We need a palletizing arm with a bag gripper to go in front of our sack-opening machines. The customers are mills and small feed and chemical plants, where two people still lift sacks off pallets all day. The sacks are woven, weigh up to 80 kg, are packed tight and slump, so the arm has to find each one itself. They get cut open next, so small holes don't matter. Plan on 200 a year. It's a mid-priced machine: cost matters, but not ahead of uptime.

Pallets stand on the floor on several sides, so it should swing through at least 280°. It must reach 2.6 m from its turning axis to a sack whose top is at 1.8 m, and 2.2 m to one whose top is at 0.3 m. It should keep the sack level within half a degree and turn it a quarter turn either way. I want 400 sacks an hour, and 20,000 running hours before a main drive is worn out. The fixed part gets 1.4 m square of floor, not counting supply lines, and the whole machine must stay under 2 tonnes.

The site gives us 400 V three-phase, 9 kW, and air at 6 bar. The control cabinet stands apart and is a separate job. The tool face must be ISO 9409-1-125-6-M10, because customers own other grippers. It's dusty in there and nobody will grease joints every week. The cell is fenced, but a sack mustn't fall when air or power goes. If the controller loses an axis, the machine has to stop itself before anything big breaks; replacing small parts afterwards is fine.

## Design

**What the pallet asks of the arm**

The gripper holds a sack's top 492 mm under the tool face, and the face is 180 mm under the wrist pivot. A sack top at 1.8 m therefore puts the wrist at 2.47 m, and one at 0.3 m puts it at 0.97 m.

A gantry would keep its axes simple, but to cover 2.6 m all round it needs a frame over 5 m wide. A jointed arm fits the floor space. I give it a 1,250 mm lower arm, a 1,330 mm forearm, a shoulder 265 mm forward of the turning axis and a tool axis 225 mm beyond the wrist.

Standing on the floor, with the shoulder at 650 mm and the forearm at its limit of 15° above level, the wrist tops out at 650 + 1,250 + 344 = 2,244 mm. That is too low, so the arm stands on an 1,100 mm pedestal.

**Keeping the sack level without a fifth motor**

A driven wrist tilt would need another servo, reducer, brake and pair of cables at the far end. Two parallelograms do the job passively and still hold level with the power off.

Their short sides are 420 and 400 mm, set at 152° and 37.5° above level. Over the working range neither parallelogram comes within 22° of folding flat. An upright short side at the elbow would go flat when the forearm points straight down, inside its range.

The sack, the 60 kg gripper and 5 kg of tool flange and reducer output put 145 × 9.81 × 0.225 = 320 N m on the wrist. At the worst lever, 400 × sin 22.5° = 153 mm, the front link carries 2.1 kN, or up to 2.5 with the 31 kg wrist. With the bend from its offset bearings that is about 7 MPa, so working load does not size the links. Overruns do.

**The shoulder is the hard joint**

At full reach the sack, gripper and 31 kg wrist ask 176 × 9.81 × 2.54 m = 4,380 N m. The arm's own weight brings this to an estimated 7,160 N m.

- The 48 N m motor through 209:1 at 80 % gives 8,000 N m continuously.
- The brake holds 72 × 209 = 15,000 N m.
- The reducer is rated at 4,900 N m and peaks at 12,250. It runs above its rating at far picks.

Moving the elbow drive (68 kg) down to the turret with a push rod would save 68 × 9.81 × 1.21 = 800 N m. That still leaves the reducer over its rating and adds loaded pivots. A balancer would have to supply 2,260 N m, about 15 kN on a 150 mm crank, beside the stops and the rear link. I leave both out and go by a calculated life. At a mean of 6,060 N m and 2 rpm, it is 6,000 × 15/2 × (4,900/6,060)^(10/3) = 22,000 h.

This is why the forearm, elbow plate, links and wrist are A356 aluminium. An iron forearm with the same walls would add roughly 65 kg and 1,100 N m.

**The other three drives**

- **Turret:** inertia at full reach is about 2,100 kg m². Turning 120° in 1.9 s takes 2.5 rad/s², or 5,200 N m. The reducer is rated at 3,900 and peaks at 9,800.
- **Elbow:** 176 × 9.81 × 1.33 = 2,300 N m, about 2,600 with the forearm and link, against 3,490 rated.
- **Tool axis:** about 15 kg m² turned 110° in 1.9 s needs 32 N m, against 412 rated.

All four reducers are bought cycloidal units with main bearings, so the castings carry no main bearings of their own. The turret's unit is hollow for the cables.

**Castings, and a welded pedestal**

At 200 a year, patterns pay for themselves on hollow arms with curved outlines. These parts are sand-cast with 1.5° general draft and 4 mm of stock on most machined faces. The forearm has 10 mm walls and the lower arm 12 mm.

Base, turret, horn and lower arm are ductile iron. The lower arm's weight lies closer to the shoulder, and the cast stops must take blows without cracking.

The pedestal is welded from 150 × 8 mm square tube, which needs no pattern. Welding pulls the top plate out of flat, so the base's four seats are milled afterwards. An emergency stop may put 24.5 kN m into the shoulder, while dead weight resists at most 1,700 × 9.81 × 0.608 = 10.1 kN m. Eight M20 anchors hold the pedestal down; at a shoulder overrun's 165 × 0.193 = 32 kN m the far four, with that weight left out, take about 7.3 kN each, which each floor must be shown to bear.

**Pivots that nobody greases**

Each of the six passive pivots runs on two tapered roller bearings, back to back, with a spacer between the cups. A locknut sets the preload, so play does not reach the tool. Lip seals and screwed caps keep dust out, and the bearings are greased for life. The reducers have nipples and drains for flushing.

**Gripping a woven sack**

Suction leaks through woven cloth, and side clamps or forks find no gap in a tight layer. Since holes are allowed, four curved hooks pierce the top. Behind a straight 50 mm point, each is an arc of 215 mm radius about its shaft, so it follows the hole it makes.

A 63 mm cylinder at 6 bar pushes 1,870 N. On a 95 mm lever that is at most 178 N m, or about 410 N at each of two points. The hooks are 16 mm hardened 420 stainless rod. A quarter of the sack hung on the very point, at most 278 mm from the socket, gives 196 × 278 / 402 = 136 MPa.

A 3D camera on a boom finds the sacks. The gripper's valve and a dump valve in the base can each vent both cylinders. The sack then hangs on hooks closed beneath their shafts.

**When the controller loses an axis**

The turret's dog meets a steel crush cup 0.5° beyond its range. The shoulder has a polyurethane pad for slow contact, with a crush cup behind it. Going forward with the drive off, they must take an estimated 3.8 kJ and can hold 4.9 kJ.

The forearm's limit is its angle to level, which depends on two joints. A fail-safe switch at the wrist therefore reads a cam on the forearm and trips 1.5° beyond either end. Behind it stand a cellular buffer upward and a pad downward.

**Cables through the turning axis**

An outside loop would sweep the pallets. Two bundles of torsion cable instead pass through a 75 mm bore, with over 0.9 m free between clamps. At 158° each way that is under 180° per metre, against a rating of 360°. From the turret, one bundle follows the lower arm, loops over the elbow and runs along the forearm.

**Building and servicing it**

The pedestal is anchored first, then base, turret reducer and turret. The lower arm goes on with both its reducers already fitted, followed by forearm and wrist. Links come next, then harness and gripper. Gauge pins in 8 mm reamed holes set each axis's zero again after a motor change.

**Check against the brief**

The tool axis's stop, limit switches for turret and shoulder, and a thicker elbow plate, asked for below, are not in the model that follows, and must be drawn before its release.

- **80 kg sack:** met for motors and brakes. The shoulder reducer runs above its rating; its maker must confirm that, or it needs a balancer.
- **20,000 h:** 22,000 h calculated for the shoulder; to be tested. The turret's 240° a cycle is 5.4 rpm, which at its rated torque gives only 6,000 × 15/5.4 = 16,700 h. Its mean torque must be worked out, and above 3,700 N m it needs a larger reducer. The other two drives are not yet calculated, and must be.
- **Reach:** met, 2.97 m at the 1.8 m sack top and 2.44 m at 0.3 m.
- **Swing and sack turn:** met, 316° and 180° either way. The tool axis's stop must leave the sack at least 90° either way.
- **Level within 0.5°:** estimated 0.3°; to be tested.
- **400 sacks an hour:** a planned 7.4 s cycle would give 486, but it lifts the shoulder 44° in 1.1 s, faster than the 40°/s set below. The two power limits add an estimated 0.5 s, and 3,600 / 7.9 leaves 455. At 400 the camera has 1.1 s a sack; to be tested, as is its finding slumped sacks.
- **Floor space and mass:** met, 1,220 mm over the feet and the air gauge, and an estimated 1,620 kg.
- **9 kW supply:** met with two limits set in the controller. At full speed and full reach the shoulder's lift would take 7,160 × 1.5 rad/s = 10.7 kW. I limit that lift to 40°/s, which brings it to 5.0 kW, or 7.4 kW with the reducer at 80 % and motor and drive at an estimated 85 %. The turret would reach 5,200 × 1.75 rad/s = 9.1 kW before losses, so the controller also holds what the four drives draw under 8.5 kW, which leaves 0.5 kW for the 24 V supply and the controls. The cycle must be tested with both limits.
- **6 bar air:** gives the 410 N a point above; whether that pierces each customer's cloth is to be tested.
- **ISO tool face:** met for the screw circle, dowel, 80 mm pilot and 160 mm rim. The reducer and its screws would need only 146 mm, but then a gripper that centres on the rim wouldn't fit. The camera's cable bends outward to pass the rim. The flange screws' counterbores leave only 1 mm of wall round the tool pilot.
- **Dust and greasing:** pivots sealed and greased for life; to be tested. Customers must say whether their dust can explode; motors, camera and valves would then need rated versions.
- **Sack held without air or power:** the brakes hold the arm; the sack staying on vented hooks is to be tested.
- **Lost axis:** missed at the tool axis, at the elbow plate and, with a drive still pushing, at turret and shoulder; the others are to be tested. The turret brings 4.05 kJ, of which a cup as long as the shoulder's 56 mm would take about 3.9 kJ. The turret's cups are therefore 66 mm long, for about 3.9 × 66/56 = 4.6 kJ, which takes 2° of swing at each end. A drive still pushing adds up to 9,800 × 0.16 = 1.6 kJ here and 12,250 × 0.17 = 2.1 kJ at the shoulder, too much for either, so limit switches must cut both drives first. The turret's gauge lug is cut back to pass the cups by 5 mm. A forearm overrun may put 41 to 43 kN in the links. The front link's two bearings lie 60 mm out of line, so it is bent with up to 43 × 0.06 = 2.6 kN m. As a solid bar it takes about 115 MPa, against a yield of about 165; pockets in its sides would bring it to about 180. The horn is bent with up to 43 × 0.22 = 9.5 kN m at its root. The blade is 98 mm deep there, and bending and twist come to about 190 MPa, against a yield of about 310; at 69 mm they would pass it. The lower arm and rear link leave the horn no room to be thicker instead. Its four M12 screws and the turret's post must still be worked out. The elbow plate is still too weak. Of the 43 kN, about 38 run along its front arm, and the plate's middle lies 68 mm beside the links, so it may be bent with 38 × 0.068 = 2.6 kN m. At 100 mm wide and 27 mm thick that and the pull make about 225 MPa, past its yield of about 165. It must grow 20 mm thicker on its outer side, which brings this to about 90 MPa; its cable clamp moves out with it, and the shoulder's load and life must be worked out again with the added weight. Links, elbow plate and horn must still be crack-tested after such an overrun. Used cups are replaced, and after a shoulder overrun the reducer's main bearing is checked. The tool axis has no stop, so an overrun there can tear the gripper's hoses and cables. It needs a fixed stop, which takes some of its 180° each way. Still to be worked out are its place between wrist and flange, a cushion that spares the reducer, and the way of the gripper's cables past it.
- **Mid price:** not costed; due before release.

design.py (build123d, millimetres) builds the pieces and their assembly, and ends with product, the parts list, where each made piece names the folder of its shop programs. Part 1 of 5:

FILE: design.py
"""Four-axis sack depalletizing arm on its pedestal, with a pneumatic hook gripper."""
import functools
import math
from types import SimpleNamespace as Sizes

from build123d import *


def polar(r, angle, about=(0, 0)):
    return (about[0] + r * math.cos(math.radians(angle)), about[1] + r * math.sin(math.radians(angle)))


def ring(r, count, start=0, about=(0, 0)):
    return [polar(r, start + 360 * k / count, about) for k in range(count)]


def pair(about, pitch, angle=0):
    return ring(pitch / 2, 2, angle, about)


def corners(x, y, about=(0, 0)):
    return [(about[0] + i * x, about[1] + j * y) for i, j in ((1, 1), (-1, 1), (-1, -1), (1, -1))]


def ahead(place, spots):
    """Spots along and to the left of the heading of a place (x, y, angle)."""
    return [polar(y, place[2] + 90, polar(x, place[2], place)) for x, y in spots]


def further(place, long):
    return (*polar(long, place[2], place), place[2])


# ---- Axes. Links are drawn with x along them and z toward the motor side.
PEDESTAL_H, BASE_TURN, TOOL_TURN = 1100, 34, 34
J1_MIDDLE = BASE_TURN + 90
SHOULDER = (265, 650)  # forward of J1, and above the base face
LOWER_L, FORE_L = 1250, 1330
LOWER_RISE, FORE_RISE = 37.5, -28
LOWER_RANGE, FORE_RANGE = (15, 130), (-100, 15)  # the controller's limits, above level
FRONT_R, FRONT_RISE = 400, 37.5
REAR_PIN, FRONT_PIN = polar(420, 152), polar(FRONT_R, FRONT_RISE)  # short sides of the two parallelograms
J4_REACH, FLANGE_DROP = 225, 180

# ---- Shop sizes
DRAFT, STOCK, LEAD_IN, FIT = 1.5, 4, 1, 0.04  # FIT comes off a pilot or a sliding shaft
PILOT_FIT = 0.2  # off those large pilots of the reducers that centre no pinion between three gears
PITCH = {3: 0.5, 4: 0.7, 5: 0.8, 6: 1, 8: 1.25, 10: 1.5, 12: 1.75, 16: 2, 20: 2.5}
CLEAR = {3: 3.4, 4: 4.5, 5: 5.5, 6: 6.6, 8: 9, 10: 11, 12: 13.5, 16: 17.5, 20: 22}
HEAD = {3: 5.5, 4: 7, 5: 8.5, 6: 10, 8: 13, 10: 16, 12: 18, 16: 24, 20: 30}
KEY_AF = {3: 2.5, 4: 3, 5: 4, 6: 5, 8: 6, 10: 8, 12: 10, 16: 14, 20: 17}
SINK = {5: 10, 6: 11, 8: 15, 10: 18, 12: 20, 16: 28, 20: 36}
CORD, GROOVE_W, GROOVE_DEEP = 3, 4, 2.3  # O-rings
RIM, MOUTH = 1, 0.5  # chamfers where a hand meets a cut edge or a counterbore
SLOT_PLAY = 1  # each way along the slot of a dowel that only clocks

# ---- Pedestal
PEDESTAL_W, TOP_T, TUBE, TUBE_WALL, TUBE_R = 1000, 25, 150, 8, 12
TOP_SEAT, TOP_LEFT = (210, 210), 23  # four seats for the base's feet, milled in one plane after welding, and the plate under them
FOOT_W, FOOT_T, GUSSET_W, GUSSET_H, GUSSET_T, GUSSET_OFF = 270, 20, 100, 200, 12, 35
LEG_AT, LEG_L, RAIL_L = (PEDESTAL_W - TUBE) / 2, PEDESTAL_H - TOP_LEFT - FOOT_T, PEDESTAL_W - 2 * TUBE
RAIL_LEVELS = (125, PEDESTAL_H - TOP_LEFT - TUBE / 2)
FOOT_AT = LEG_AT - TUBE / 2 - 12 + FOOT_W / 2
ANCHORS = [(105, -95), (-95, 105)]
VENT_D = 6  # one in each closed tube
REGULATOR_AT = (215, 20)  # on the front rail
REGULATOR_SCREWS = pair(REGULATOR_AT, 96)
RISER_AT, RISER_H = (525, -625), 1030  # the plant's air pipe
FLOOR_TIE = (-124, -629, -280)  # round both cables from the cabinet, under the base face

# ---- Base
BASE_W, BASE_CORNER, BASE_RELIEF, BASE_FOOT, BASE_SEAT, BASE_H = 700, 80, 12, 38, 35, 245
BASE_BOLTS, BASE_FEET = corners(315, 205) + corners(258, 315), corners(253, 253)
BASE_DOWELS, BASE_DRAINS = [(295, 270), (-295, -270)], corners(330, 90)  # the drains also take the clamps of the mill
NECK_R, FLARE_R, FLARE_Z, BASE_WALL = 245, 312, 185, 20
SUMP_Z, SUMP_PLUG, SUMP_BOSS = 165, (0, 172), 267  # floor of the J1 grease room, and its drain on the far side
BOX_W, BOX_H, BOX_FACE, BOX_WALL, BOX_RIM = 460, 215, -416, 16, 24
BOX_MID = (BOX_H + BASE_RELIEF) / 2
PANEL_T, PANEL_H, PANEL_R = 6, BOX_H - BASE_RELIEF - 2, 6
PANEL_SCREWS = corners(214, 89) + pair((0, 0), 428) + pair((0, 0), 178, 90)
SOCKETS, SOCKET_CUT, SOCKET_HOLES, SOCKET_BACK = [(-150, -4), (-82, -4)], (36, 112), (16, 65), 18  # heavy-duty connectors, size 24B
COVER_AT, COVER_W, COVER_H, COVER_T, COVER_PITCH, HATCH = (100, 44), 176, 62, 2, 156, (132, 48)
AIR_PORTS, EARTH_STUD = [(70, -52), (126, -52)], (-30, 89)  # the second union is a spare; the earth screw goes into the casting
BOARD_W, BOARD_H, BOARD_T, BOARD_POSTS, POST_H, BOARD_PLUGS = 120, 42, 1.6, corners(55, 16), 8, (-30, -12, 6, 24)
PLUG_ROW = -14
CELL_AT, CELL_PEGS = (-26, 10), [(2.75, 6), (49.23, -6)]  # AA holder, Keystone 2460
SHELF, SHELF_AT, SHELF_SADDLES = (320, 180), (-4, -66), [(-110, 166, 90), (-26, 166, 90)]  # behind the connector plate; both bundles are clamped on it
DUMP_AT, DUMP_BODY, DUMP_FOOT, DUMP_SCREWS = (104, 85), (90, 50, 60), 4, pair((0, 0), 64, 90)  # the dump valve on that shelf
DUMP_IN, DUMP_OUT, DUMP_PLUG = (-30, -37, 14), (-57, 0, 48), (-2, 0, 78)
# J1's stop: a cast anvil with a steel cup on each side, which the turret's dog meets 0.5 degrees beyond the range. A cup folds up at about 105 kN,
# and stops the loaded arm and its rotor from full speed at full reach. It is renewed after an overrun
J1_STOP, ANVIL, CUP, CUP_Z = (0, -280), (38, 58, 288), Sizes(d=40, long=56, wall=3.2, floor=4), 267
J1_CUP_L = 66  # J1's cups are longer than J2's, and take 4.6 kJ
DOG, DOG_Z = [(250, -9), (308, -29), (308, 29), (250, 9)], 248

# ---- Mastering: a gauge pin passes through two reamed holes of an axis. J1 at 114 degrees short of its middle, the lower arm upright,
# the forearm square to it; at J4 a gauge with two pins joins barrel and flange
MASTER_D, MASTER_R, J1_MASTER, J4_MASTER = 8, {1: 330, 2: 190, 3: 182}, (-66, -42), (-84, 14)

# ---- Stops of J2 and J3. A pad of 95 Shore A polyurethane takes 1 kJ at half its length, and then pushes with 60 kN.
# Each is given by the middle of its face and the way to its seat. The radial face that meets it lies flat on it after STOP_SQUARE of the stroke.
STOP_PAD, STOP_PAD_FLOOR, STOP_SQUARE = (64, 50, 50), 8, 14
OVERRUN = {2: 1, 3: 2}  # degrees from the controller's limit to the first touch


def pad_at(r, angle, way, axis=(0, 0)):
    """A pad on a tangent to the circle r; way is 1 if its seat lies anticlockwise of its face."""
    return further((*polar(r, angle, axis), angle + 90 * way), -STOP_SQUARE)


def pad_lead(r):
    """The angle from the first touch until the faces lie flat."""
    return math.degrees(math.atan(STOP_SQUARE / (r - STOP_PAD[1] / 2)))


# At J2 a pad alone stops the arm at teaching speed. A crush cup like J1's stands behind each on the same cast lug, 4 short of its face
# Forward, at full reach, load and speed: 2.4 kJ of motion with the rotor and 1.4 of fall; cup and pad take them in 10 degrees, and hold 4.9 kJ.
# Backward: 1.3 kJ, taken by 136.5 above level; the arm is relieved to clear horn and rear link up to 138, where cup and pad hold 2 kJ.
STOP_R, STOP_PAD_Z, STOP_CUP_Z, STOP_CUP_SEAT = 193, 20, -30, CUP.long + 4
STOP_ANGLES, STOP_WAYS = (22.5, -77), (-1, 1)  # on the lower arm: the rear stop, and the forward one
ARM_STOPS = [pad_at(STOP_R, angle, way) for angle, way in zip(STOP_ANGLES, STOP_WAYS)]
# The forearm brings 1.05 kJ with its rotor. Upward, a cellular buffer on it meets the front link's eye on the elbow plate, so that the link's
# length takes no load: buffer and weight stop it by 29 above level, 8 degrees short of a flat parallelogram, with under 20 kN
BUFFER, BUFFER_SWING = Sizes(d=80, long=120, m=12, stud=20), 12
# Downward, a pad on its far face meets an anvil of the wrist, and stops it by 116 below level; the front link clears the elbow hub to 117
DIP_R, DIP_ANVIL, DIP_Z, DIP_LUG, DIP_RIB = 128, 44, -70, (50, 56), 36
DIP_STOP = pad_at(DIP_R, DIP_ANVIL - FORE_RANGE[0] + OVERRUN[3] + pad_lead(DIP_R), 1, (FORE_L, 0))
FOLD_STOP, FOLD_Z = (317, -60, 49.5), -80  # this pad meets the lower arm's belly 2 degrees beyond the fold

# ---- Motors, AC servo with 24 V brake and absolute encoder
FRAME_180 = dict(side=180, flange=20, pilot=114.3, bolts=ring(100, 4, 45), m=12, shaft=35, out=79, key=(10, 8, 50), cap=76, oring=122, hub=52, hub_l=68, tie=8)
FRAME_130 = dict(side=130, flange=12, pilot=110, bolts=ring(72.5, 4, 45), m=8, shaft=22, out=55, key=(6, 6, 28), cap=70, oring=116, hub=36, hub_l=42, tie=5)
POWER_PLUG, SIGNAL_PLUG = Sizes(thread=28, nut=34, rise=34, barrel=28, reach=85), Sizes(thread=20, nut=26, rise=30, barrel=20, reach=90)
SHOULDER_PLUG = Sizes(thread=40, nut=46, rise=40, barrel=36, reach=100)  # size M40
MOTOR_44, MOTOR_75, MOTOR_13 = Sizes(body=205, plug=POWER_PLUG, **FRAME_180), Sizes(body=270, plug=SHOULDER_PLUG, **FRAME_180), Sizes(body=140, plug=POWER_PLUG, **FRAME_130)
CAP_H, SOCKET_L = 36, 12

# ---- Two-stage cycloidal reducers. Lengths run from the carrier's mounting face. The pilots on the motors' side of J2 to J4 are h7.
# The carriers' screws hold by friction: 26 kN m at J2, where an emergency stop may ask 24.5, and 12 kN m at J3, whose brake gives 6.7. A dowel clocks each.
J2_GEAR = Sizes(carrier=253, long=135, flange=325, seat=103, thick=40, pilot=284, tail=270, bolts=ring(152, 24, 7.5), m=12, bore=56,
                module=1.5, pinion=21, spur=73, width=16, pins=60, crank=30, ring=128, dowel=polar(115, 37), inner=ring(80, 18), tap=10,
                screws=[polar(115, a + half) for half in (0, 180) for a in (-119, -108, -97, -75, -64, -53, -31, -20, -9, 2, 13)])
J3_GEAR = Sizes(carrier=222, long=128, flange=295, seat=55, thick=33, pilot=255, tail=242, bolts=ring(138, 24, 7.5), m=10, bore=56,
                module=1.5, pinion=21, spur=63, width=16, pins=52, crank=26, ring=128, dowel=(100, 0), tap=12, screws=ring(80, 18, 10))
J4_GEAR = Sizes(carrier=112, long=64, flange=166, seat=23, thick=13, pilot=133, tail=122, bolts=ring(74, 12, 15), m=6, bore=24,
                module=1, pinion=18, spur=48, width=9, pins=30, crank=14, tap=8, screws=ring(48, 9, 30))
J1_GEAR = Sizes(carrier=420, top=315, core=380, bottom=180, flange=480, thick=35, pilot=430, tail=410, bolts=ring(228, 24, 7.5), m=12,
                sleeve=150, sleeve_top=330, spigot=112, module=2, pinion=27, spur=138, width=20, pins=35, gear_screws=ring(65.5, 6),
                taps=ring(182, 24, 6))
J1_GEAR.screws = J1_GEAR.taps[:14] + J1_GEAR.taps[19:21]  # the cheek and the motor stand cover the other eight
J3_WASHER, J3_SINK, DOWEL = (13, 24, 2.5), (25, 15.5), (10, 24)
PINION_BEARING, PINION_BEARING_Z, PINION_CLIP = (55, 80, 13), 377, (52, 62, 2)  # 61911 and DIN 471: J1's pinion has one mesh only, and this takes its side force
PILOT_L, CRANK_ANGLES, BACKLASH = 20, (90, 210, 330), 0.1

# ---- Turret
SKIRT, SKIRT_Z, SKIRT_T, TRAY, TRAY_Z, TRAY_WALL = (600, 580, 170), 296, 16, (550, 524, 150), 402, 16
SCREW_RING = (20, 2, 1.5)  # bore, cord and recess of the O-ring round each screw of the J1 carrier
DECK_Z, GEAR_ROOM_R, GEAR_ROOM_Z, DOME_Z = 340, 147, 368, 388
TRAY_DRAINS, J1_NIPPLE, J2_NIPPLE = corners(195, 170) + corners(150, 200), (-60, 90), (SHOULDER[0], -76)
TRAY_SADDLES, TRAY_SEAT = [(-20, 242, 90), (136, -236, -90)], 404  # both bundles are clamped on the tray's rim
J1_VENT, CHEEK_SPOT = (-5, 510), polar(150, 19, SHOULDER)
J1_MOTOR_ANGLE, J1_MOTOR_Z = 254, 522
J1_MOTOR = polar(J1_GEAR.module * (J1_GEAR.pinion + J1_GEAR.spur) / 2, J1_MOTOR_ANGLE)
CHEEK_R, CHEEK_FACE, CHEEK_SEAT, CHEEK_BACK = 165, -118, -48, -38  # y
CHEEK_HOLES, EAR_HOLES = [(115, 447), (115, 477)], [(-302, z) for z in (488, 510, 532)]
POST_HOLES = [(-229, z) for z in range(440, 561, 30)]  # for the clamps of the mill, in the web of the post
LUG_RADII, LUG_END, LUG_BACK = (167, 220), 52, (-200, 0, 0)  # the cheek's stop lugs, with radial faces; the forward one has J2's gauge hole
STOP_LUGS = [(LOWER_RANGE[1] + OVERRUN[2] + STOP_ANGLES[0] + pad_lead(STOP_R), 200), (-104, LOWER_RANGE[0] - OVERRUN[2] + STOP_ANGLES[1] - pad_lead(STOP_R))]
STOP_PATH, CHEEK_TAB = (140, 235), 63
POST_AT, POST_Z, POST_TOP = (-229, 101), 621, (112, 110)
HORN_SCREWS, HORN_DOWELS = corners(26, 40, POST_AT), pair(POST_AT, 64)
TUBE_D, TUBE_BORE, TUBE_END, TUBE_FLANGE, TUBE_SCREWS = 85, 75, 140, (114, 8), ring(50, 4, 45)  # cable tube
TUBE_NOSE = (80, 7)  # the 20 degree lead-in for its seal, DIN 3760

# ---- Pivots on two tapered roller bearings. z = 0 is the face of the pin's seat.
# All six stand back to back, with a spacer between the cups: collar and nut bear on the cones' large faces, and the nut sets the preload.
# The bore is opened for the cages, each seal is pressed against a lip, and the bearings are greased for life.
LINK = Sizes(d=40, outer=68, wide=19, cup=14.5, collar=52, seal=(52, 62, 8), nut=(58, 9, 1.5), screws=[(0, 0), *ring(18, 6, 30)], m=6,
             cap=94, cap_screws=ring(40.5, 4, 45), cap_t=21, eye=56, spacer=8, cage=65, dowel=(21, 0))
JOURNAL = Sizes(d=60, outer=95, wide=23, cup=17.5, collar=70, seal=(70, 85, 8), nut=(80, 11, 2), screws=ring(24, 6, 30), m=10,
                cap=128, cap_screws=ring(56, 4, 45), cap_t=12, eye=76, spacer=8, cage=91, dowel=None)
GAP, LIP, RACE_Z, CAP_T, CAP_FLOOR, CAP_GRIP, SEAT_T, EYE_R, PIN_DOWEL = 4, 2, 15, 8, 4, 3, 50, 50, (5, 12)
LINK_MID, LINK_T = -160, 50
LINK_FRONT, LINK_BACK = LINK_MID + LINK.eye / 2, LINK_MID - LINK.eye / 2

# ---- Lower arm
ARM_FACE, ARM_NEAR, ARM_MID, ARM_FAR, ARM_WALL = -55, -60, -130, -205, 12
ARM_HUBS = (178, 160)
ARM_OUTLINE = [(0, 0, ARM_HUBS[0]), (500, -3160, -3000), (LOWER_L, 0, ARM_HUBS[1]), (820, 980, -900), (245, 232, -150)]
ARM_HOLLOW = [(146, -134, 14), (1136, -134, 14), (LOWER_L, 0, -154), (1092, 86, 14), (820, 980, -900 - ARM_WALL), (186, 55, 14), (0, 0, -172)]
ARM_WINDOW, ARM_FAR_WINDOWS = (675, -42, 135, 80), [(350, -40, 170, 80), (900, -38, 170, 80)]  # far side
ARM_SUMPS, ARM_WEB = (-122, -156), 20  # floors of the grease rooms
ARM_WELL_R, ARM_WELL_Z = 28, ARM_FAR + 14  # the boss where the shoulder's six ribs meet is cored out from the grease room
ARM_SADDLES = [(215, -40, 0), (1035, -38, 0)]
ARM_PORTS = [*pair((0, 0), 216, 60), *pair((LOWER_L, 0), 216, 120)]
SEAT_BAND, SEAT_RELIEF = 24, 1.5  # below its seat, each pocket is cored wider than the pilot: 8 clear of the reducer
ARM_SEATS = (332, 316)  # faced under the reducers' flanges
ARM_LUG_RADII, ARM_LUG_TOP, ARM_LUG_TAILS, ARM_LUG_SLOTS = (168, 227), 46, (-23, -38), [(-11, 20, 46), (-54, 34, 18)]  # slots: angle, radial and along
# Behind the near wall, the back has a notch for the horn, and the elbow hub is stepped down for both links
ARM_NOTCH, ARM_NOTCH_Z, HUB_STEP_R, HUB_STEP_Z = (424, 205, 160), -74, 140, -132

# ---- Forearm
FORE_NEAR, FORE_MID, FORE_FAR, FORE_WALL, FORE_HUB, FORE_END = 75, 20, -35, 10, 165, 65
FORE_OUTLINE = [(0, 0, FORE_HUB), (730, -1742, -1700), (1060, -742, -700), (FORE_L, 0, FORE_END), (150, -3843, 4000)]
FORE_WINDOWS = [(240, 15, 110, 84), (810, 28, 90, 46), (1085, 20, 60, 36)]  # far side
FORE_HOLES = pair(FORE_WINDOWS[1], 28, 90)  # under a saddle, for the clamps of the mill
J3_NIPPLE = (0, 10)
# The stop block carries the buffer on its upright and the fold's pad on its bevel. Its origin is under the buffer's seat, and x points to the link's eye
BUFFER_TOUCH = FRONT_RISE - FORE_RANGE[1] - OVERRUN[3]
FORE_STOP, FORE_STOP_Z = further((*polar(FRONT_R, BUFFER_TOUCH), BUFFER_TOUCH - BUFFER_SWING / 2 + 90), -EYE_R - 1 - BUFFER.long), -52
STOP_BLOCK = Sizes(x=(-34, 86), y=(-42, 68), high=150, foot=54)
STOP_SCREWS, STOP_SINK, STOP_DOWEL_AT, STOP_DOWEL = [(60, 40), (60, -22)], 17, (60, 9), (16, 40)
J3_MOTOR_Z, J3_SEAT, FORE_RECESS, FORE_FAR_RECESS = 35, 0, 138, 152
FORE_SADDLES, SLEEVE_AT, SADDLE_PITCH, SLEEVE_PITCH = [(190, 105, -60), (810, 28, 0)], (335, 2, -32), 64, 76
BUNDLE_R, LEADS_R = 20, 17  # the trunk, and the four leads of J1 and J2, in their saddles
BUNDLE_TIES = [((500, -56, 98), (1, 0, 0)), ((680, -12, 98), (1, 0.42, 0)), ((960, -8, 98), (1, -0.3, 0)), ((1130, -40, 108), (1, 0.05, 0.12))]  # round the forearm's bundle: place and heading
WRIST_CAP_Z, WRIST_RACES, WRIST_BACK = 69, (57, -25), -37
WRIST_CAP_GAP = 1.2  # under the cap's flange, so that its screws clamp both cups and their spacer against the bore's shoulder

# ---- Elbow plate, links and horn
PLATE_NEAR, PLATE_FAR = -215, LINK_BACK - GAP - SEAT_T
PLATE_OUTLINE = [(0, 0, 92), (*FRONT_PIN, 44), (10, 372, -250), (*REAR_PIN, 46)]
PLATE_SADDLE, PLATE_HOLE = (*polar(270, FRONT_RISE), 100), polar(200, 152)  # the hole takes a clamp of the mill
REAR_BOW, REAR_W, REAR_PAD = 102, 92, (16, 2)
FRONT_W = 62
FRONT_HOLES = [(370, 0), (960, 0)]  # the holes take the clamps of the mill
HORN_PIN = (SHOULDER[0] + REAR_PIN[0], SHOULDER[1] + REAR_PIN[1])
HORN_FOOT, HORN_T = 24, 46

# ---- Wrist
FORK_NEAR, FORK_FAR, FORK_BOSS, WRIST_WEB = (80, 108), (-40, -100), 40, -76
WRIST_TOP, WRIST_DECK, WRIST_MID, NOSE_UNDER, WRIST_UNDER, WRIST_SEAT, BARREL_R = 1, -13, -35, -44, -60, -133, 84
WRIST_SADDLE, WRIST_HOLES, WRIST_DRAINS = (100, -12, 0), [(64, 42), (283, 50), (290, 160)], [*pair((115, 0), 84, 90), (108, 0)]  # clamping holes
J4_NIPPLE, NOSE_SCREWS, SHAFT_SCREW = (J4_REACH, -44), [(326, 22), (326, -22)], (0, -60)
# The link switch on the wrist is on only while a steel cam on the forearm lies 1.5 before it (3.2 are assured). The cam runs out 1.5 degrees
# beyond each end of the forearm's range, whatever J2 does; a lost cam, a wide gap or a broken wire also stops the drives
SWITCH_R, SWITCH_GAP, SWITCH_TAIL = 72, 1.5, 12
LINK_SWITCH = polar(SWITCH_R, 180 + sum(FORE_RANGE) / 2)
CAM_RADII, CAM_T, CAM_HALF, CAM_SCREWS = (50, 82), 3, (FORE_RANGE[1] - FORE_RANGE[0]) / 2 + 1.5, [polar(58, 145), polar(58, 215)]
SWITCH_L = WRIST_BACK - CAM_T - SWITCH_GAP - FORK_FAR[1]
FLANGE_D, FLANGE_T, TOOL_BOLTS, TOOL_DOWEL, TOOL_PILOT = 160, 27, ring(62.5, 6), polar(62.5, 30), 80  # ISO 9409-1-125-6-M10
FLANGE_SINK = 14  # a close counterbore for the M8 heads, which leaves the pilot its wall

# ---- Gripper, from the flange's face
RAIL, RAIL_LONG, RAIL_Y, RAIL_TOP = (40, 80), 820, 150, -190  # profile 40 x 80, slot 8
RAIL_UNDER, SLOT_LEVELS = RAIL_TOP - RAIL[1], (RAIL_TOP - 20, RAIL_TOP - 60)
HANGER_W, BEAM_W, BEAM_DEEP, BEAM_T, BEAM_R, HANGER_T, BEAM_HOLE = 220, 208, 75, 10, 12, 10, (62, -84)
HANGER_L = 2 * RAIL_Y + RAIL[0]
HANGER_SCREWS = [(x, z) for x in (-98, 98) for z in SLOT_LEVELS]
VALVE_SCREWS, HUB_SCREWS, MANIFOLD_SCREWS = pair((0, 115), 90), pair((25, -135), 84), pair((0, -140), 90)
BEAM_CLIPS = [(-74, -80), (-74, 130)]  # they hold the camera's Ethernet line
BOOM, BOOM_WALL, BOOM_R, BOOM_L, BOOM_Z, BOOM_PLATE, CAMERA_SCREWS = 60, 4, 6, 232, -150, (110, 110), corners(44, 44)
BOOM_GUSSET = (80, 20, 6)  # its height at the hanger and at the camera, and its thickness
SHAFT_X, SHAFT_D, SHAFT_L, PAD, PILLOW_H, PILLOW_PITCH, PAD_PITCH = 210, 25, 350, (190, 50, 30), 36.5, 105, 160  # UCP205
PILLOW_SLOT, PILLOW_WASHER = (19, 13), (10.5, 28, 4)  # the slots in a UCP205's foot, and the DIN 6340 washers that bridge them
SHAFT_Z = RAIL_UNDER - PAD[2] - PILLOW_H
# A hook is an arc about its shaft, so it follows its own hole. With the sack's top 155 under the shaft, the closed hook lies 60 deep in it,
# its point 32 above its belly, and its arm stays clear of the cloth. Its plain shank stands in the arm's socket.
HOOK_Y, HOOK_R, HOOK_D, HOOK_SWEEP, HOOK_SHANK, HOOK_POINT, HOOK_RISE = 85, 215, 16, 65, 42, 50, 24
HOOK_BEVELS, HOOK_PIN, HOOK_PIN_AT, HOOK_SCREW_AT = (12, 20), (5, 24), 30, 16
SOCKET, SOCKET_AT = (40, 36), 22
ARM_T, HUB_R, LEVER_R, LEVER_RISE, LEVER_T = 25, 22, 95, 14, 15  # the stroke swings the hooks 63 degrees
BLOCK, TONGUE_T, TRUNNION_BUSH, LEVER_BUSH, TIE_X = (60, 125, 55), 15, (20, 24, 20), (16, 20, 15), 235  # the blocks hang between the rails by their tongues
TRUNNION_DROP = 20
TRUNNION = (333, RAIL_TOP - TRUNNION_DROP)
CYLINDER, STROKE, CLEVIS_D = (76, 16, 205), 100, 16  # ISO 15552, 63 bore: square, and its length under and over the trunnions
LEVER_PIN = polar(LEVER_R, LEVER_RISE, (SHAFT_X, SHAFT_Z))
ROD_L = math.dist(TRUNNION, LEVER_PIN)
CYLINDER_LEAN = math.degrees(math.atan2(TRUNNION[0] - LEVER_PIN[0], TRUNNION[1] - LEVER_PIN[1]))


# ======== Ways to draw ========
LOW, HIGH = (Align.CENTER, Align.CENTER, Align.MIN), (Align.CENTER, Align.CENTER, Align.MAX)
WAYS = {s + a: Vector(*[(s == "+") * 2 - 1 if a == b else 0 for b in "XYZ"]) for s in "+-" for a in "XYZ"}
LAST = 2  # for a hole that is jig-drilled after the milling
noted = []


def piece(make):
    """Builds a piece once, and keeps the table of its machined features with it."""
    @functools.cache
    @functools.wraps(make)
    def built(*args):
        noted.clear()
        part = make(*args)
        part.features = list(noted)
        return part
    return built


def point(face, spot):
    """A face is (its outward way, its level); a spot gives the two other coordinates, in the order x, y, z."""
    place = list(spot[:2])
    place.insert("XYZ".index(face[0][1]), face[1])
    return Vector(*place)


def on(face, spots, sink=0):
    way = WAYS[face[0]]
    return [Location(Plane(point(face, s) - way * sink, x_dir=(0, 1, 0) if face[0][1] == "X" else (1, 0, 0), z_dir=way)) for s in spots]


def turned(profile):
    """A solid of revolution about z, from (radius, z) corners."""
    with BuildPart() as body:
        with BuildSketch(Plane.XZ):
            with BuildLine():
                Polyline(*[p for p, q in zip(profile, profile[1:] + profile[:1]) if p != q], close=True)
            make_face()
        revolve(axis=Axis.Z)
    return body.part


def standing(place, z):
    """The frame of a place (x, y, angle) at this level."""
    return Pos(*place[:2], z) * Rot(0, 0, place[2])


def cut(kind, face, spots, tool, frame=Location(), **sizes):
    """With a frame, face and spots are given in it: a slanted hole."""
    places = [frame * place for place in on(face, spots)]
    noted.append(dict(kind=kind, way=face[0], at=[tuple(p.position) for p in places], along=tuple(-Plane(places[0]).z_dir), **sizes))
    add([place * tool for place in places], mode=Mode.SUBTRACT)


def pointed(d, depth, angle=140):
    return [(d / 2, -depth), (0, -depth - d / 2 / math.tan(math.radians(angle / 2)))]


def drilled(face, spots, d, depth, above=1, jig=False):
    cut("drill", face, spots, turned([(0, above), (d / 2, above), *pointed(d, depth + 1)]), d=d, depth=depth + 1, above=above, jig=jig)


def tapped(face, spots, m, depth, through=False, pitch=None, above=1, jig=False, frame=Location()):
    pitch = pitch or PITCH[m]
    core = round(m - pitch + 0.01, 1)
    end = [(m / 2, -depth - 1), (0, -depth - 1)] if through else [(m / 2, -depth), (core / 2, -depth), *pointed(core, depth + 3 * pitch)]
    cut("tap", face, spots, turned([(0, above), (m / 2, above), *end]), frame, d=m, pitch=pitch, core=core, depth=depth, through=through, above=above, jig=jig)


def reamed(face, spots, d, depth, through=False, jig=False):
    blind = [(d / 2, -depth - 1), *pointed(d - 0.2, depth + 1, 118)] if jig else [(d / 2, -depth), (d / 2 - 0.1, -depth), *pointed(d - 0.2, depth + 1)]
    end = [(d / 2, -depth - 1), (0, -depth - 1)] if through else blind
    cut("ream", face, spots, turned([(0, 1), (d / 2, 1), *end]), d=d, depth=depth, through=through, above=1, jig=jig)


def slotted(face, spot, d, depth, centre):
    """A dowel's slot, H7 across. It points to the pilot or dowel that centres the piece, so their distance may stray."""
    seat = Plane(point(face, spot), x_dir=point(face, centre) - point(face, spot), z_dir=WAYS[face[0]])
    noted.append(dict(kind="slot", way=face[0], at=[tuple(seat.origin)], heading=tuple(seat.x_dir), d=d, depth=depth))
    add(seat * boss(oblong(0, 0, d + 2 * SLOT_PLAY, d), -depth, 1, 0, 0), mode=Mode.SUBTRACT)


def sunk(face, spots, d, depth, above=1, lead=0):
    mouth = [(d / 2 + lead, above), (d / 2 + lead, 0), (d / 2, -lead)] if lead else [(d / 2, above)]
    cut("sink", face, spots, turned([(0, above), *mouth, (d / 2, -depth), (0, -depth)]), d=d, depth=depth, above=above, lead=lead, jig=False)


def bored(face, spot, d, depth, core=0, floor=None, lead=LEAD_IN, deep=False, finish=True):
    """An H7 seat with its lead-in. core: the hole that is there before; floor: how far in a cast floor reaches; deep: it lies far inside the piece."""
    mouth = [(d / 2 + lead, 0.01), (d / 2 + lead, 0), (d / 2, -lead)] if lead else [(d / 2, 0.01)]
    cut("bore", face, [spot], turned([(0, 0.01), *mouth, (d / 2, -depth), (0, -depth)]), d=d, depth=depth, core=core, floor=floor, lead=lead, deep=deep, finish=finish)


def line_bored(face, spot, d, depth, core, **more):
    """A seat that is roughed from this face and finished from the other side, in line with a seat there."""
    bored(face, spot, d, depth, core, finish=False, **more)
    noted.append(dict(kind="line", way=behind(face, depth)[0], at=[tuple(point(behind(face, depth), spot))], d=d, depth=depth))


def below(face, depth):
    return face[0], face[1] - depth * (1 if face[0][0] == "+" else -1)


def behind(face, thick):
    return ("-" if face[0][0] == "+" else "+") + face[0][1], below(face, thick)[1]


def recessed(face, spots, size, depth):
    """A shallow seat, with the cutter's corners."""
    cut("recess", face, spots, boss(oblong(0, 0, *size, r=10), -depth, 1, 0, 0), size=size, depth=depth)


def faced(face, spots, size, stock=STOCK, core=0):
    """Takes the stock off a round or oblong pad."""
    tool = Solid.make_box(*size, stock + 2, Plane((-size[0] / 2, -size[1] / 2, 0))) if isinstance(size, tuple) else Solid.make_cylinder(size / 2, stock + 2)
    cut("face", face, spots, tool, size=size, stock=stock, core=core)


def grooved(face, spot, bore):
    """The groove in a face for an O-ring of this bore."""
    r = (bore + CORD) / 2
    cut("groove", face, [spot], turned([(r + i * GROOVE_W / 2, z) for i, z in ((-1, 1), (1, 1), (1, -GROOVE_DEEP), (-1, -GROOVE_DEEP))]), d=2 * r, width=GROOVE_W, depth=GROOVE_DEEP)


def eased(face, spot, d, deep=False):
    """A lead-in on a bore that is cut from its other end, or that begins deep inside another."""
    cut("lead", face, [spot], turned([(0, 0), (d / 2 + LEAD_IN, 0), (d / 2, -LEAD_IN), (0, -LEAD_IN)]), d=d, lead=LEAD_IN, deep=deep)


def motor_seat(face, spot, motor, deep=0, core=0, through=False):
    """Pilot, O-ring groove and four tapped holes for a servo's flange. Without a depth, the pilot is bored from behind, together with the reducer's seat."""
    bored(face, spot, motor.pilot, deep, core) if deep else eased(face, spot, motor.pilot)
    grooved(face, spot, motor.oring)
    tapped(face, about(spot, motor.bolts), motor.m, 2 * motor.m + 2, through)


def pin_seat(face, spot, kit, thick, sink, lead=MOUTH):
    """The pocket for a pivot pin's pilot, its dowel, and its screws from behind."""
    bored(face, spot, kit.collar, PILOT_L)
    if kit.dowel:
        reamed(below(face, PILOT_L), about(spot, [kit.dowel]), PIN_DOWEL[0], PIN_DOWEL[1] / 2 + 1)
    drilled(behind(face, thick), about(spot, kit.screws), CLEAR[kit.m], thick - PILOT_L)
    sunk(behind(face, thick), about(spot, kit.screws), SINK[kit.m], sink, lead=lead)


def bearing_eye(face, spot, kit, long, races=RACE_Z - GAP):
    """From the cap's side: the bore for both cups, the room for the cage, the seal's bore with its lead-in and lip, and the cap's screws."""
    core = kit.seal[1] - 2 * STOCK - 4
    bored(face, spot, kit.outer, long - races - kit.wide + kit.cup, core)
    for d, depth in ((kit.cage, long - races), (kit.seal[1], long - LIP), (kit.seal[1] - 5, long + 0.5)):
        bored(face, spot, d, depth, core, lead=0)
    eased(below(face, long - races), spot, kit.seal[1], deep=True)
    tapped(face, about(spot, kit.cap_screws), 5, 12)


def stop_seat(stop, x, z, levels):
    """The seat of a pad or cup, x behind the pad's face: side-milled between two levels, and tapped at z."""
    add(standing(stop, 0) * Solid.make_box(20, STOP_PAD[1] + 24, abs(levels[1] - levels[0]), Plane((x - 20, -STOP_PAD[1] / 2 - 12, min(levels)))), mode=Mode.SUBTRACT)
    noted.append(dict(kind="seat", place=further(stop, x), wide=STOP_PAD[1] + 24, levels=levels))
    tapped(("-X", x), [(0, 0)], 8, 18, jig=LAST, frame=standing(stop, z))


def about(spot, spots):
    return [(spot[0] + x, spot[1] + y) for x, y in spots]


def belt(wheels, inset=0):
    """The outline that runs anticlockwise round circles (x, y, r); a negative r is a hollow curve."""
    wheels = [(Vector(x, y), r - inset) for x, y, r in wheels]
    sides = []
    for (a, ra), (b, rb) in zip(wheels, wheels[1:] + wheels[:1]):
        sides.append(math.atan2((b - a).Y, (b - a).X) - math.acos((ra - rb) / (b - a).length))
    edges, rim = [], lambda k, t: wheels[k][0] + Vector(math.cos(t), math.sin(t)) * wheels[k][1]
    for k, (_, r) in enumerate(wheels):
        come, go = sides[k - 1], sides[k]
        sweep = (go - come) % math.tau - (math.tau if r < 0 else 0)
        edges += [Edge.make_three_point_arc(rim(k, come), rim(k, come + sweep / 2), rim(k, go)), Edge.make_line(rim(k, go), rim((k + 1) % len(wheels), go))]
    return Face(Wire(edges))


def outline(points, r):
    with BuildSketch() as sketch:
        Polygon(*points, align=None)
        if r:
            fillet(sketch.vertices(), r)
    return sketch.face()


def oblong(x, y, long, wide, angle=0, r=None):
    """A slot, or with r a rectangle with round corners."""
    with BuildSketch() as sketch:
        with Locations((x, y)):
            RectangleRounded(long, wide, r, rotation=angle) if r else SlotOverall(long, wide, rotation=angle)
    return sketch.face()


def sector(radii, angles, r, trim=None):
    """Part of a ring, with round corners. trim: a place (x, y, angle) behind which nothing is left."""
    with BuildSketch() as sketch:
        Circle(radii[1])
        Circle(radii[0], mode=Mode.SUBTRACT)
        Polygon((0, 0), *(polar(2 * radii[1], a) for a in (min(angles), sum(angles) / 2, max(angles))), align=None, mode=Mode.INTERSECT)
        if trim:
            with Locations(standing(trim, 0)):
                Rectangle(radii[1], radii[1], align=(Align.MAX, Align.CENTER), mode=Mode.SUBTRACT)
        fillet(sketch.vertices(), r)
    return sketch.face()


def disc(spot, r):
    return Face(Wire.make_circle(r, Plane((*spot[:2], 0))))


def boss(face, root, top, edge=3, draft=DRAFT, bevel=0):
    """A flat outline raised from z = root to top, up or down, with draft and a round or bevelled edge."""
    with BuildPart() as body:
        extrude(face if face.normal_at().Z > 0 else -face, abs(top - root) - bevel, taper=draft)
        if bevel:
            extrude(body.faces().sort_by(Axis.Z)[-1], bevel, taper=45)
        if edge:
            fillet(body.faces().sort_by(Axis.Z)[-1].edges(), edge)
    return (body.part if top > root else body.part.mirror(Plane.XY)).moved(Location((0, 0, root)))


def slab(face, z0, mid, z1, edge=3):
    """Drafted both ways from the parting at z = mid."""
    return boss(face, mid, z1, edge).fuse(boss(face, mid, z0, edge))


def seat_boss(face, root, level):
    """A boss with the stock that is faced off down to level. Its rim is cast with a chamfer, of which the facing leaves RIM."""
    return boss(face, root, level + math.copysign(STOCK, level - root), 0, bevel=STOCK + RIM)


def eye_boss(face, z0, mid, z1):
    """Faced at both ends."""
    return seat_boss(face, mid, z1).fuse(seat_boss(face, mid, z0))


def across(body):
    """Stands a body that is drawn in x and z up: its z becomes -y."""
    return body.rotate(Axis.X, 90)


def along(body):
    """Stands a body that is drawn in x and z of a link frame along that frame's y."""
    return body.rotate(Axis.X, -90)


def teeth(module, count):
    """An involute spur gear of 20 degrees, with a tooth on +x."""
    pitch, base, root, tip = (module * k for k in (count / 2, count / 2 * math.cos(math.radians(20)), count / 2 - 1.25, count / 2 + 1))
    involute = lambda r: math.tan(t := math.acos(min(base / r, 1))) - t
    half = lambda r: math.degrees((math.pi * module - 2 * BACKLASH) / 4 / pitch + involute(pitch) - involute(r))
    start = max(base, root)
    radii = [start + (tip - start) * (k / 5) ** 1.5 for k in range(6)]
    tooth = [Edge.make_spline([Vector(polar(r, s * half(r))) for r in radii]) for s in (-1, 1)]
    tooth += [Edge.make_line(polar(root, s * half(start)), polar(start, s * half(start))) for s in (-1, 1) if root < base]
    tooth += [Edge.make_three_point_arc(*(polar(tip, s * half(tip)) for s in (-1, 0, 1))),
              Edge.make_three_point_arc(*(polar(root, a) for a in (half(start), 180 / count, 360 / count - half(start))))]
    face = Face(Wire([e.rotate(Axis.Z, 360 * k / count) for k in range(count) for e in tooth]))
    return face if face.normal_at().Z > 0 else -face


def stepped(steps, start, inside=False, edge=LEAD_IN):
    """A turned contour along z from (diameter, end) steps, with its outside corners chamfered."""
    points, way = [], -1 if inside else 1
    for k, (d, end) in enumerate(steps):
        proud = lambda j: not 0 <= j < len(steps) or way * (d - steps[j][0]) > 2 * edge
        r = d / 2
        points += [(r - way * edge, start), (r, start + edge)] if proud(k - 1) else [(r, start)]
        points += [(r, end - edge), (r - way * edge, end)] if proud(k + 1) else [(r, end)]
        start = end
    return points


def lathe(outer, inner=None):
    """Adds the solid between two contours that both rise along z."""
    noted.append(dict(kind="turn", outer=outer, inner=inner))
    add(turned(outer + (inner or [(0, outer[0][1]), (0, outer[-1][1])])[::-1]))


# ======== Castings: first as they are poured, with their stock, then machined ========
@functools.cache
def base_skin():
    foot = oblong(0, 0, BASE_W, BASE_W, r=BASE_CORNER)
    with BuildPart() as skin:
        add(boss(foot, BASE_RELIEF, BASE_FOOT - 6))
        for x, y in BASE_FEET:
            with BuildSketch(mode=Mode.PRIVATE) as pad:
                with Locations((x, y)):
                    Rectangle(198, 198)
                RectangleRounded(BASE_W + 4, BASE_W + 4, BASE_CORNER + 2, mode=Mode.INTERSECT)
            add(slab(pad.face(), -STOCK, BASE_RELIEF, BASE_FOOT, edge=0))
        add(turned([(0, BASE_RELIEF), (FLARE_R + 2, BASE_RELIEF), (FLARE_R, 44), (NECK_R + 2, FLARE_Z), (NECK_R, BASE_H + STOCK), (0, BASE_H + STOCK)]))
        front = BOX_FACE - STOCK - 2
        add(boss(oblong(0, (front - 100) / 2, BOX_W + 8, -100 - front, r=4), BASE_RELIEF, BOX_H, 3, draft=1.1))
        for x in (-112, 112):
            add(boss(oblong(x, -270, 74, 90, r=10), BOX_H - 5, BASE_H - 1, 4, draft=7))
        add(boss(oblong(J1_STOP[0], J1_STOP[1] + 11, 72, 88, r=8), BOX_H - 5, BASE_H - 1, 2))
        add(boss(oblong(*J1_STOP, ANVIL[0] + 2 * STOCK, ANVIL[1], r=3), BASE_H - 2, ANVIL[2], 0))
        add(boss(oblong(SUMP_PLUG[0], SUMP_BOSS - 17, 40, 36, r=8), 120, SUMP_PLUG[1] + 22))
        add(boss(disc((0, 0), J1_GEAR.pilot / 2 - STOCK), BASE_H + STOCK + 1, SUMP_Z, 8), mode=Mode.SUBTRACT)
        add(boss(disc((0, 0), 68), SUMP_Z - 2, SUMP_Z + 2 * STOCK, 2))
    return skin.part


@functools.cache
def base_core():
    """The room under the grease room and in the connector box, with its prints."""
    under, inner = SUMP_Z - BASE_WALL, FLARE_R - BASE_WALL
    with BuildPart() as core:
        add(across(boss(oblong(0, BOX_MID, BOX_W - 2 * BOX_WALL, BOX_H - BASE_RELIEF - 2 * BOX_WALL + 4, r=14), 140, -BOX_FACE - 20, 6, draft=0.5)))
        with Locations((0, 0, under)):
            Cylinder(NECK_R, 120, align=LOW, mode=Mode.SUBTRACT)
        add(across(boss(oblong(0, BOX_MID, BOX_W - 2 * BOX_RIM - 6, BOX_H - BASE_RELIEF - 2 * BOX_RIM, r=16), 380, -BOX_FACE + 60, 0, draft=0.5)))
        add(turned([(0, -60), (inner - 3, -60), (inner, BASE_RELIEF), (inner, 40), (NECK_R + 4, under - 8), (NECK_R - 6, under), (45, under), (45, SUMP_Z), (44, SUMP_Z + 40), (0, SUMP_Z + 40)]))
    return core.part


@piece
def make_base():
    under, top, front = ("-Z", 0), ("+Z", BASE_H), ("-Y", BOX_FACE)
    with BuildPart() as base:
        add(base_skin())
        add(base_core(), mode=Mode.SUBTRACT)
        drilled(("+Z", BASE_FOOT - 6), BASE_DRAINS, 9, BASE_FOOT - BASE_RELIEF, jig=True)
        tapped(("+Y", SUMP_BOSS), [SUMP_PLUG], 10, 12, pitch=1, jig=True)
        drilled(("+Y", SUMP_BOSS), [SUMP_PLUG], 9, SUMP_BOSS - J1_GEAR.tail / 2, jig=True)
        faced(under, BASE_FEET, (204, 204))
        drilled(("+Z", BASE_FOOT), BASE_BOLTS, CLEAR[20], BASE_FOOT + STOCK, jig=True)
        reamed(under, BASE_DOWELS[:1], 16, BASE_FOOT, through=True, jig=LAST)
        slotted(under, BASE_DOWELS[1], 16, BASE_FOOT + 1, BASE_DOWELS[0])
        with Locations(*[(*s, BASE_H + 1) for s in pair(J1_STOP, ANVIL[0] + 2 * STOCK)]):
            Box(2 * STOCK, ANVIL[1] + 2, ANVIL[2] - BASE_H, align=LOW, mode=Mode.SUBTRACT)
        faced(top, [(0, 0)], 2 * NECK_R + 4, core=J1_GEAR.pilot - 2 * STOCK - 2)
        bored(top, (0, 0), J1_GEAR.pilot, PILOT_L + 1, core=J1_GEAR.pilot - 2 * STOCK - 2)
        faced(("+Z", SUMP_Z + STOCK), [(0, 0)], 140, core=86)
        bored(("+Z", SUMP_Z + STOCK), (0, 0), 100, 10, core=88)
        tapped(top, J1_GEAR.bolts, J1_GEAR.m, 24)
        tapped(("+X", ANVIL[0] / 2), [(J1_STOP[1], CUP_Z)], 8, ANVIL[0], through=True, jig=LAST)
        reamed(("+Z", BASE_H - 1), [polar(MASTER_R[1], J1_MASTER[0])], MASTER_D, 16, jig=LAST)
        sunk(("+Z", BASE_FOOT), BASE_BOLTS, SINK[20], BASE_FOOT - BASE_SEAT)
        faced(front, [(0, BOX_MID)], (BOX_W + 12, BOX_H - BASE_RELIEF + 4), stock=STOCK + 2)
        tapped(front, about((0, BOX_MID), [*PANEL_SCREWS, EARTH_STUD]), 6, 12, jig=LAST)
    return base.part

@functools.cache
def turret_skin():
    skirt_top, hub = SKIRT_Z + SKIRT_T, Pos(SHOULDER[0], 0, SHOULDER[1]) * Rot(-90, 0, 0)
    with BuildPart() as skin:
        # Skirt and tray
        add(boss(oblong(0, 0, *SKIRT[:2], r=SKIRT[2]), SKIRT_Z, skirt_top))
        add(boss(oblong(0, 0, TRAY[0] + 34, TRAY[1] + 34, r=TRAY[2] + 17), skirt_top - 1, skirt_top + 21, 0, draft=42))
        add(boss(oblong(0, 0, *TRAY[:2], r=TRAY[2]), skirt_top, TRAY_Z, 5))
        add(boss(oblong(0, 0, TRAY[0] - 2 * TRAY_WALL, TRAY[1] - 2 * TRAY_WALL, r=TRAY[2] - TRAY_WALL), TRAY_Z + 1, skirt_top + 6, 6), mode=Mode.SUBTRACT)
        add(boss(oblong(-315, 10, 76, 100, r=14), SKIRT_Z, skirt_top - 1))
        add(boss(oblong(318, 70, 80, 70, r=14), SKIRT_Z + 12, SKIRT_Z - 6))
        add(boss(oblong(*polar(MASTER_R[1] - 1, J1_MASTER[1]), 26, 36, J1_MASTER[1], r=5), SKIRT_Z + 8, 262))  # mastering lug, which passes J1's cups
        add(boss(outline(DOG, 5), SKIRT_Z + 8, DOG_Z, 2))
        add([boss(oblong(x, y, 28, SADDLE_PITCH + 24, angle, r=6), skirt_top, TRAY_SEAT, 0) for x, y, angle in TRAY_SADDLES])
        # Flange and dome over the J1 reducer
        add(turned([(0, SKIRT_Z + 4), (229, SKIRT_Z + 4), (228, DECK_Z), (224, DECK_Z + STOCK), (165, DECK_Z + STOCK), (162, DOME_Z - 12), (152, DOME_Z - 2), (57.5, DOME_Z - 2), (57, DOME_Z + STOCK), (0, DOME_Z + STOCK)]))
        # Stand of the J1 motor
        add(Pos(*J1_MOTOR) * turned([(0, skirt_top), (59, skirt_top), (57, 450), (82, 484), (84, 502), (0, 502)]))
        add(seat_boss(oblong(*J1_MOTOR, 186, 186, r=20), J1_MOTOR_Z - 24, J1_MOTOR_Z))
        add(across(slab(outline([(22, 330), (92, 330), (92, 482), (50, 474), (22, 455)], 8), 222, 230, 238)))  # cable guard
        add(across(slab(outline([(-196, 310), (-112, 310), (-112, 462), (-140, 484), (-162, 484), (-196, 420)], 14), 222, 230, 238)))  # rib behind the stand
        # Shoulder cheek, its buttress and its stop lugs
        add(across(slab(outline([(85, skirt_top - 4), (285, skirt_top - 4), (398, 505), (300, 730), (56, 718), (56, 640), (85, 560)], 9), 55, 78, 101, 5)))
        with BuildSketch(Plane.XY.offset(skirt_top - 4)):
            with Locations((278, -45)):
                RectangleRounded(34, 200, 8)
        with BuildSketch(Plane.XY.offset(530)):
            with Locations((392, -78)):
                RectangleRounded(28, 70, 8)
        loft()
        add(across(Pos(*SHOULDER) * boss(sector(STOP_PATH, (STOP_LUGS[1][1] - 2, 0), 6), -LUG_END, 54, 0)), mode=Mode.SUBTRACT)  # the way of the arm's stop
        add(across(boss(oblong(115, 462, 66, 32, 90), 95, 108)))
        add(across(slab(oblong(*polar(CHEEK_R - 3, CHEEK_TAB, SHOULDER), 22, 26, CHEEK_TAB, r=4), 56, 70, 106, 2)))  # tab
        add(across(boss(outline([(188, 408), (312, 408), (350, 478), (194, 478)], 9), 102, 76, 5)), mode=Mode.SUBTRACT)
        add(across(boss(outline([(200, 418), (262, 470), (203, 470)], 5), 80, 50, 0)), mode=Mode.SUBTRACT)
        add([across(Pos(*SHOULDER) * boss(sector(LUG_RADII, angles, 3, LUG_BACK), 70, -LUG_END, 1, draft=0.5)) for angles in STOP_LUGS])
        add(hub * turned([(0, CHEEK_FACE - STOCK), (138, CHEEK_FACE - STOCK), (157, -112), (CHEEK_R, -103), (CHEEK_R, -50), (150, CHEEK_BACK), (0, CHEEK_BACK)]))
        # Rear post, with its gusset and sling ear
        add(across(slab(outline([(-272, skirt_top + 2), (-190, skirt_top + 2), (-190, POST_Z - 10), (-272, POST_Z - 10)], 6), -132, -97, -62, 5)))
        add(seat_boss(oblong(*POST_AT, *POST_TOP, r=10), POST_Z - 26, POST_Z))
        add(boss(disc(J1_GEAR.screws[10], 16), POST_Z + STOCK + 1, POST_Z - 27, 0), mode=Mode.SUBTRACT)  # the way of a turret screw, which goes in before the horn
        add(across(slab(outline([(-264, 415), (-264, 600), (-372, 508)], 14), -110, -97, -84, 4)))
        with BuildSketch(Plane.YZ.offset(-266)):
            Polygon((-100, 330), (75, 330), (75, 580), (45, 580), (-100, 400), align=None)
        extrude(amount=15)
        add(across(boss(oblong(-229, 500, 32, 172, r=8), -61, -108, 5)), mode=Mode.SUBTRACT)
        add(across(boss(oblong(-229, 492, 44, 156, r=8), -133, -120, 4)), mode=Mode.SUBTRACT)
    return skin.part


@functools.cache
def turret_cores():
    """The J1 gear room with the motor stand's bore, and the J2 grease room."""
    seat, r = J1_GEAR.top - STOCK, J1_GEAR.carrier / 2 - STOCK
    with BuildPart() as gear_room:
        add(turned([(0, SKIRT_Z - 50), (r - 2, SKIRT_Z - 50), (r, SKIRT_Z), (r - 0.5, seat), (GEAR_ROOM_R + 1, seat), (GEAR_ROOM_R, GEAR_ROOM_Z - 6), (GEAR_ROOM_R - 6, GEAR_ROOM_Z), (38, GEAR_ROOM_Z), (38, DOME_Z + 20), (0, DOME_Z + 20)]))
        add(Pos(*J1_MOTOR) * turned([(0, SKIRT_Z), (42, SKIRT_Z), (42, GEAR_ROOM_Z - 4), (36, GEAR_ROOM_Z + 2), (36, 387), (43, 399), (43, 455), (53, 490), (53, J1_MOTOR_Z + 20), (0, J1_MOTOR_Z + 20)]))
    r = J2_GEAR.carrier / 2 - STOCK
    cheek_room = turned([(0, CHEEK_FACE - 30), (53, CHEEK_FACE - 30), (53, CHEEK_FACE + 14), (60, CHEEK_FACE + 21), (60, CHEEK_SEAT + STOCK), (r, CHEEK_SEAT + STOCK), (r, CHEEK_BACK + 30), (0, CHEEK_BACK + 30)])
    return gear_room.part, Pos(SHOULDER[0], 0, SHOULDER[1]) * Rot(-90, 0, 0) * cheek_room


J1_VENT_Y = J1_MOTOR[1] - 93


def grease_way(face, spot, deep):
    """A port M10x1, and its passage to a grease room."""
    drilled(face, [spot], 9, deep, jig=True)
    tapped(face, [spot], 10, 12, pitch=1, jig=True)


@piece
def make_turret():
    under, dome, stand, post, face = ("-Z", SKIRT_Z), ("+Z", DOME_Z), ("+Z", J1_MOTOR_Z), ("+Z", POST_Z), ("-Y", CHEEK_FACE)
    with BuildPart() as turret:
        add(turret_skin())
        add(turret_cores(), mode=Mode.SUBTRACT)
        drilled(("-Z", SKIRT_Z), TRAY_DRAINS, 9, 24, jig=True)
        drilled(("-Y", -108), CHEEK_HOLES, 9, 54, jig=True)
        drilled(("-Y", 84), EAR_HOLES, 9, 26, jig=True)
        drilled(("+Y", 120), POST_HOLES, 9, 12, jig=True)
        tapped(("+Z", DOME_Z - 2), [J1_NIPPLE], 10, 18, through=True, pitch=1, jig=True)
        grease_way(("-Y", J1_VENT_Y), J1_VENT, 60)
        grease_way(("+Z", SHOULDER[1] + CHEEK_R), J2_NIPPLE, CHEEK_R - 58)
        tapped(("+Z", TRAY_SEAT), [s for at in TRAY_SADDLES for s in saddle_holes(at)], 6, 14, jig=True)
        reamed(("-Z", 262), [polar(MASTER_R[1], J1_MASTER[1])], MASTER_D, 60, through=True, jig=LAST)
        bored(under, (0, 0), J1_GEAR.carrier, J1_GEAR.top - SKIRT_Z, core=J1_GEAR.carrier - 2 * STOCK - 2, floor=2 * GEAR_ROOM_R - 4)
        drilled(("-Z", J1_GEAR.top - STOCK), J1_GEAR.screws, CLEAR[16], DECK_Z + 2 * STOCK - J1_GEAR.top, jig=True)
        sunk(("-Z", J1_GEAR.top), J1_GEAR.screws, SCREW_RING[0] + 2 * SCREW_RING[1], SCREW_RING[2])
        faced(post, [POST_AT], (116, 114))
        faced(stand, [J1_MOTOR], (188, 188))
        faced(dome, [(0, 0)], 116, core=74)
        motor_seat(stand, J1_MOTOR, MOTOR_44, 8, core=104, through=True)
        line_bored(("-Z", GEAR_ROOM_Z - 3), J1_MOTOR, PINION_BEARING[1], 30, core=70, lead=0, deep=True)
        bored(("-Z", GEAR_ROOM_Z), (0, 0), TUBE_D, DOME_Z + STOCK + 1 - GEAR_ROOM_Z, core=74, lead=0)
        eased(dome, (0, 0), TUBE_D)
        tapped(dome, TUBE_SCREWS, 6, 12)
        tapped(post, HORN_SCREWS, 12, 28, through=True)
        reamed(post, HORN_DOWELS, 10, 14)
        sunk(("+Z", DECK_Z + STOCK), J1_GEAR.screws, SINK[16], STOCK)
        faced(face, [SHOULDER], 296, core=104)
        motor_seat(face, SHOULDER, MOTOR_75)
        sunk(face, [CHEEK_SPOT], 15, 8)
        for m, spots in ((J2_GEAR.tap, J2_GEAR.screws), (12, J2_GEAR.inner)):
            drilled(face, about(SHOULDER, spots), CLEAR[m], CHEEK_SEAT + STOCK - CHEEK_FACE)
            sunk(face, about(SHOULDER, spots), SINK[m], m + 6, lead=MOUTH)
        bored(("+Y", CHEEK_BACK), SHOULDER, J2_GEAR.carrier, CHEEK_BACK - CHEEK_SEAT, core=J2_GEAR.carrier - 2 * STOCK - 2, floor=118)
        grooved(("+Y", CHEEK_SEAT), SHOULDER, J2_GEAR.ring)
        bored(("+Y", CHEEK_FACE + 19), SHOULDER, MOTOR_75.pilot, 19.5, core=104, lead=0, deep=True)
        slotted(("+Y", CHEEK_SEAT), *about(SHOULDER, [J2_GEAR.dowel]), DOWEL[0], DOWEL[1] / 2 + 2, SHOULDER)
        reamed(("+Y", LUG_END), [polar(MASTER_R[2], -90, SHOULDER)], MASTER_D, 20)
    return turret.part


def spokes(spot, inner, outer):
    """Six pockets between ribs."""
    with BuildSketch() as pockets:
        with Locations(spot):
            Circle(outer)
            Circle(inner, mode=Mode.SUBTRACT)
            for angle in (30, 90, 150):
                Rectangle(2 * outer + 2, 14, rotation=angle, mode=Mode.SUBTRACT)
        fillet(pockets.vertices().filter_by(lambda v: abs(v.Y - spot[1]) > 1), 10)
    return pockets.faces()
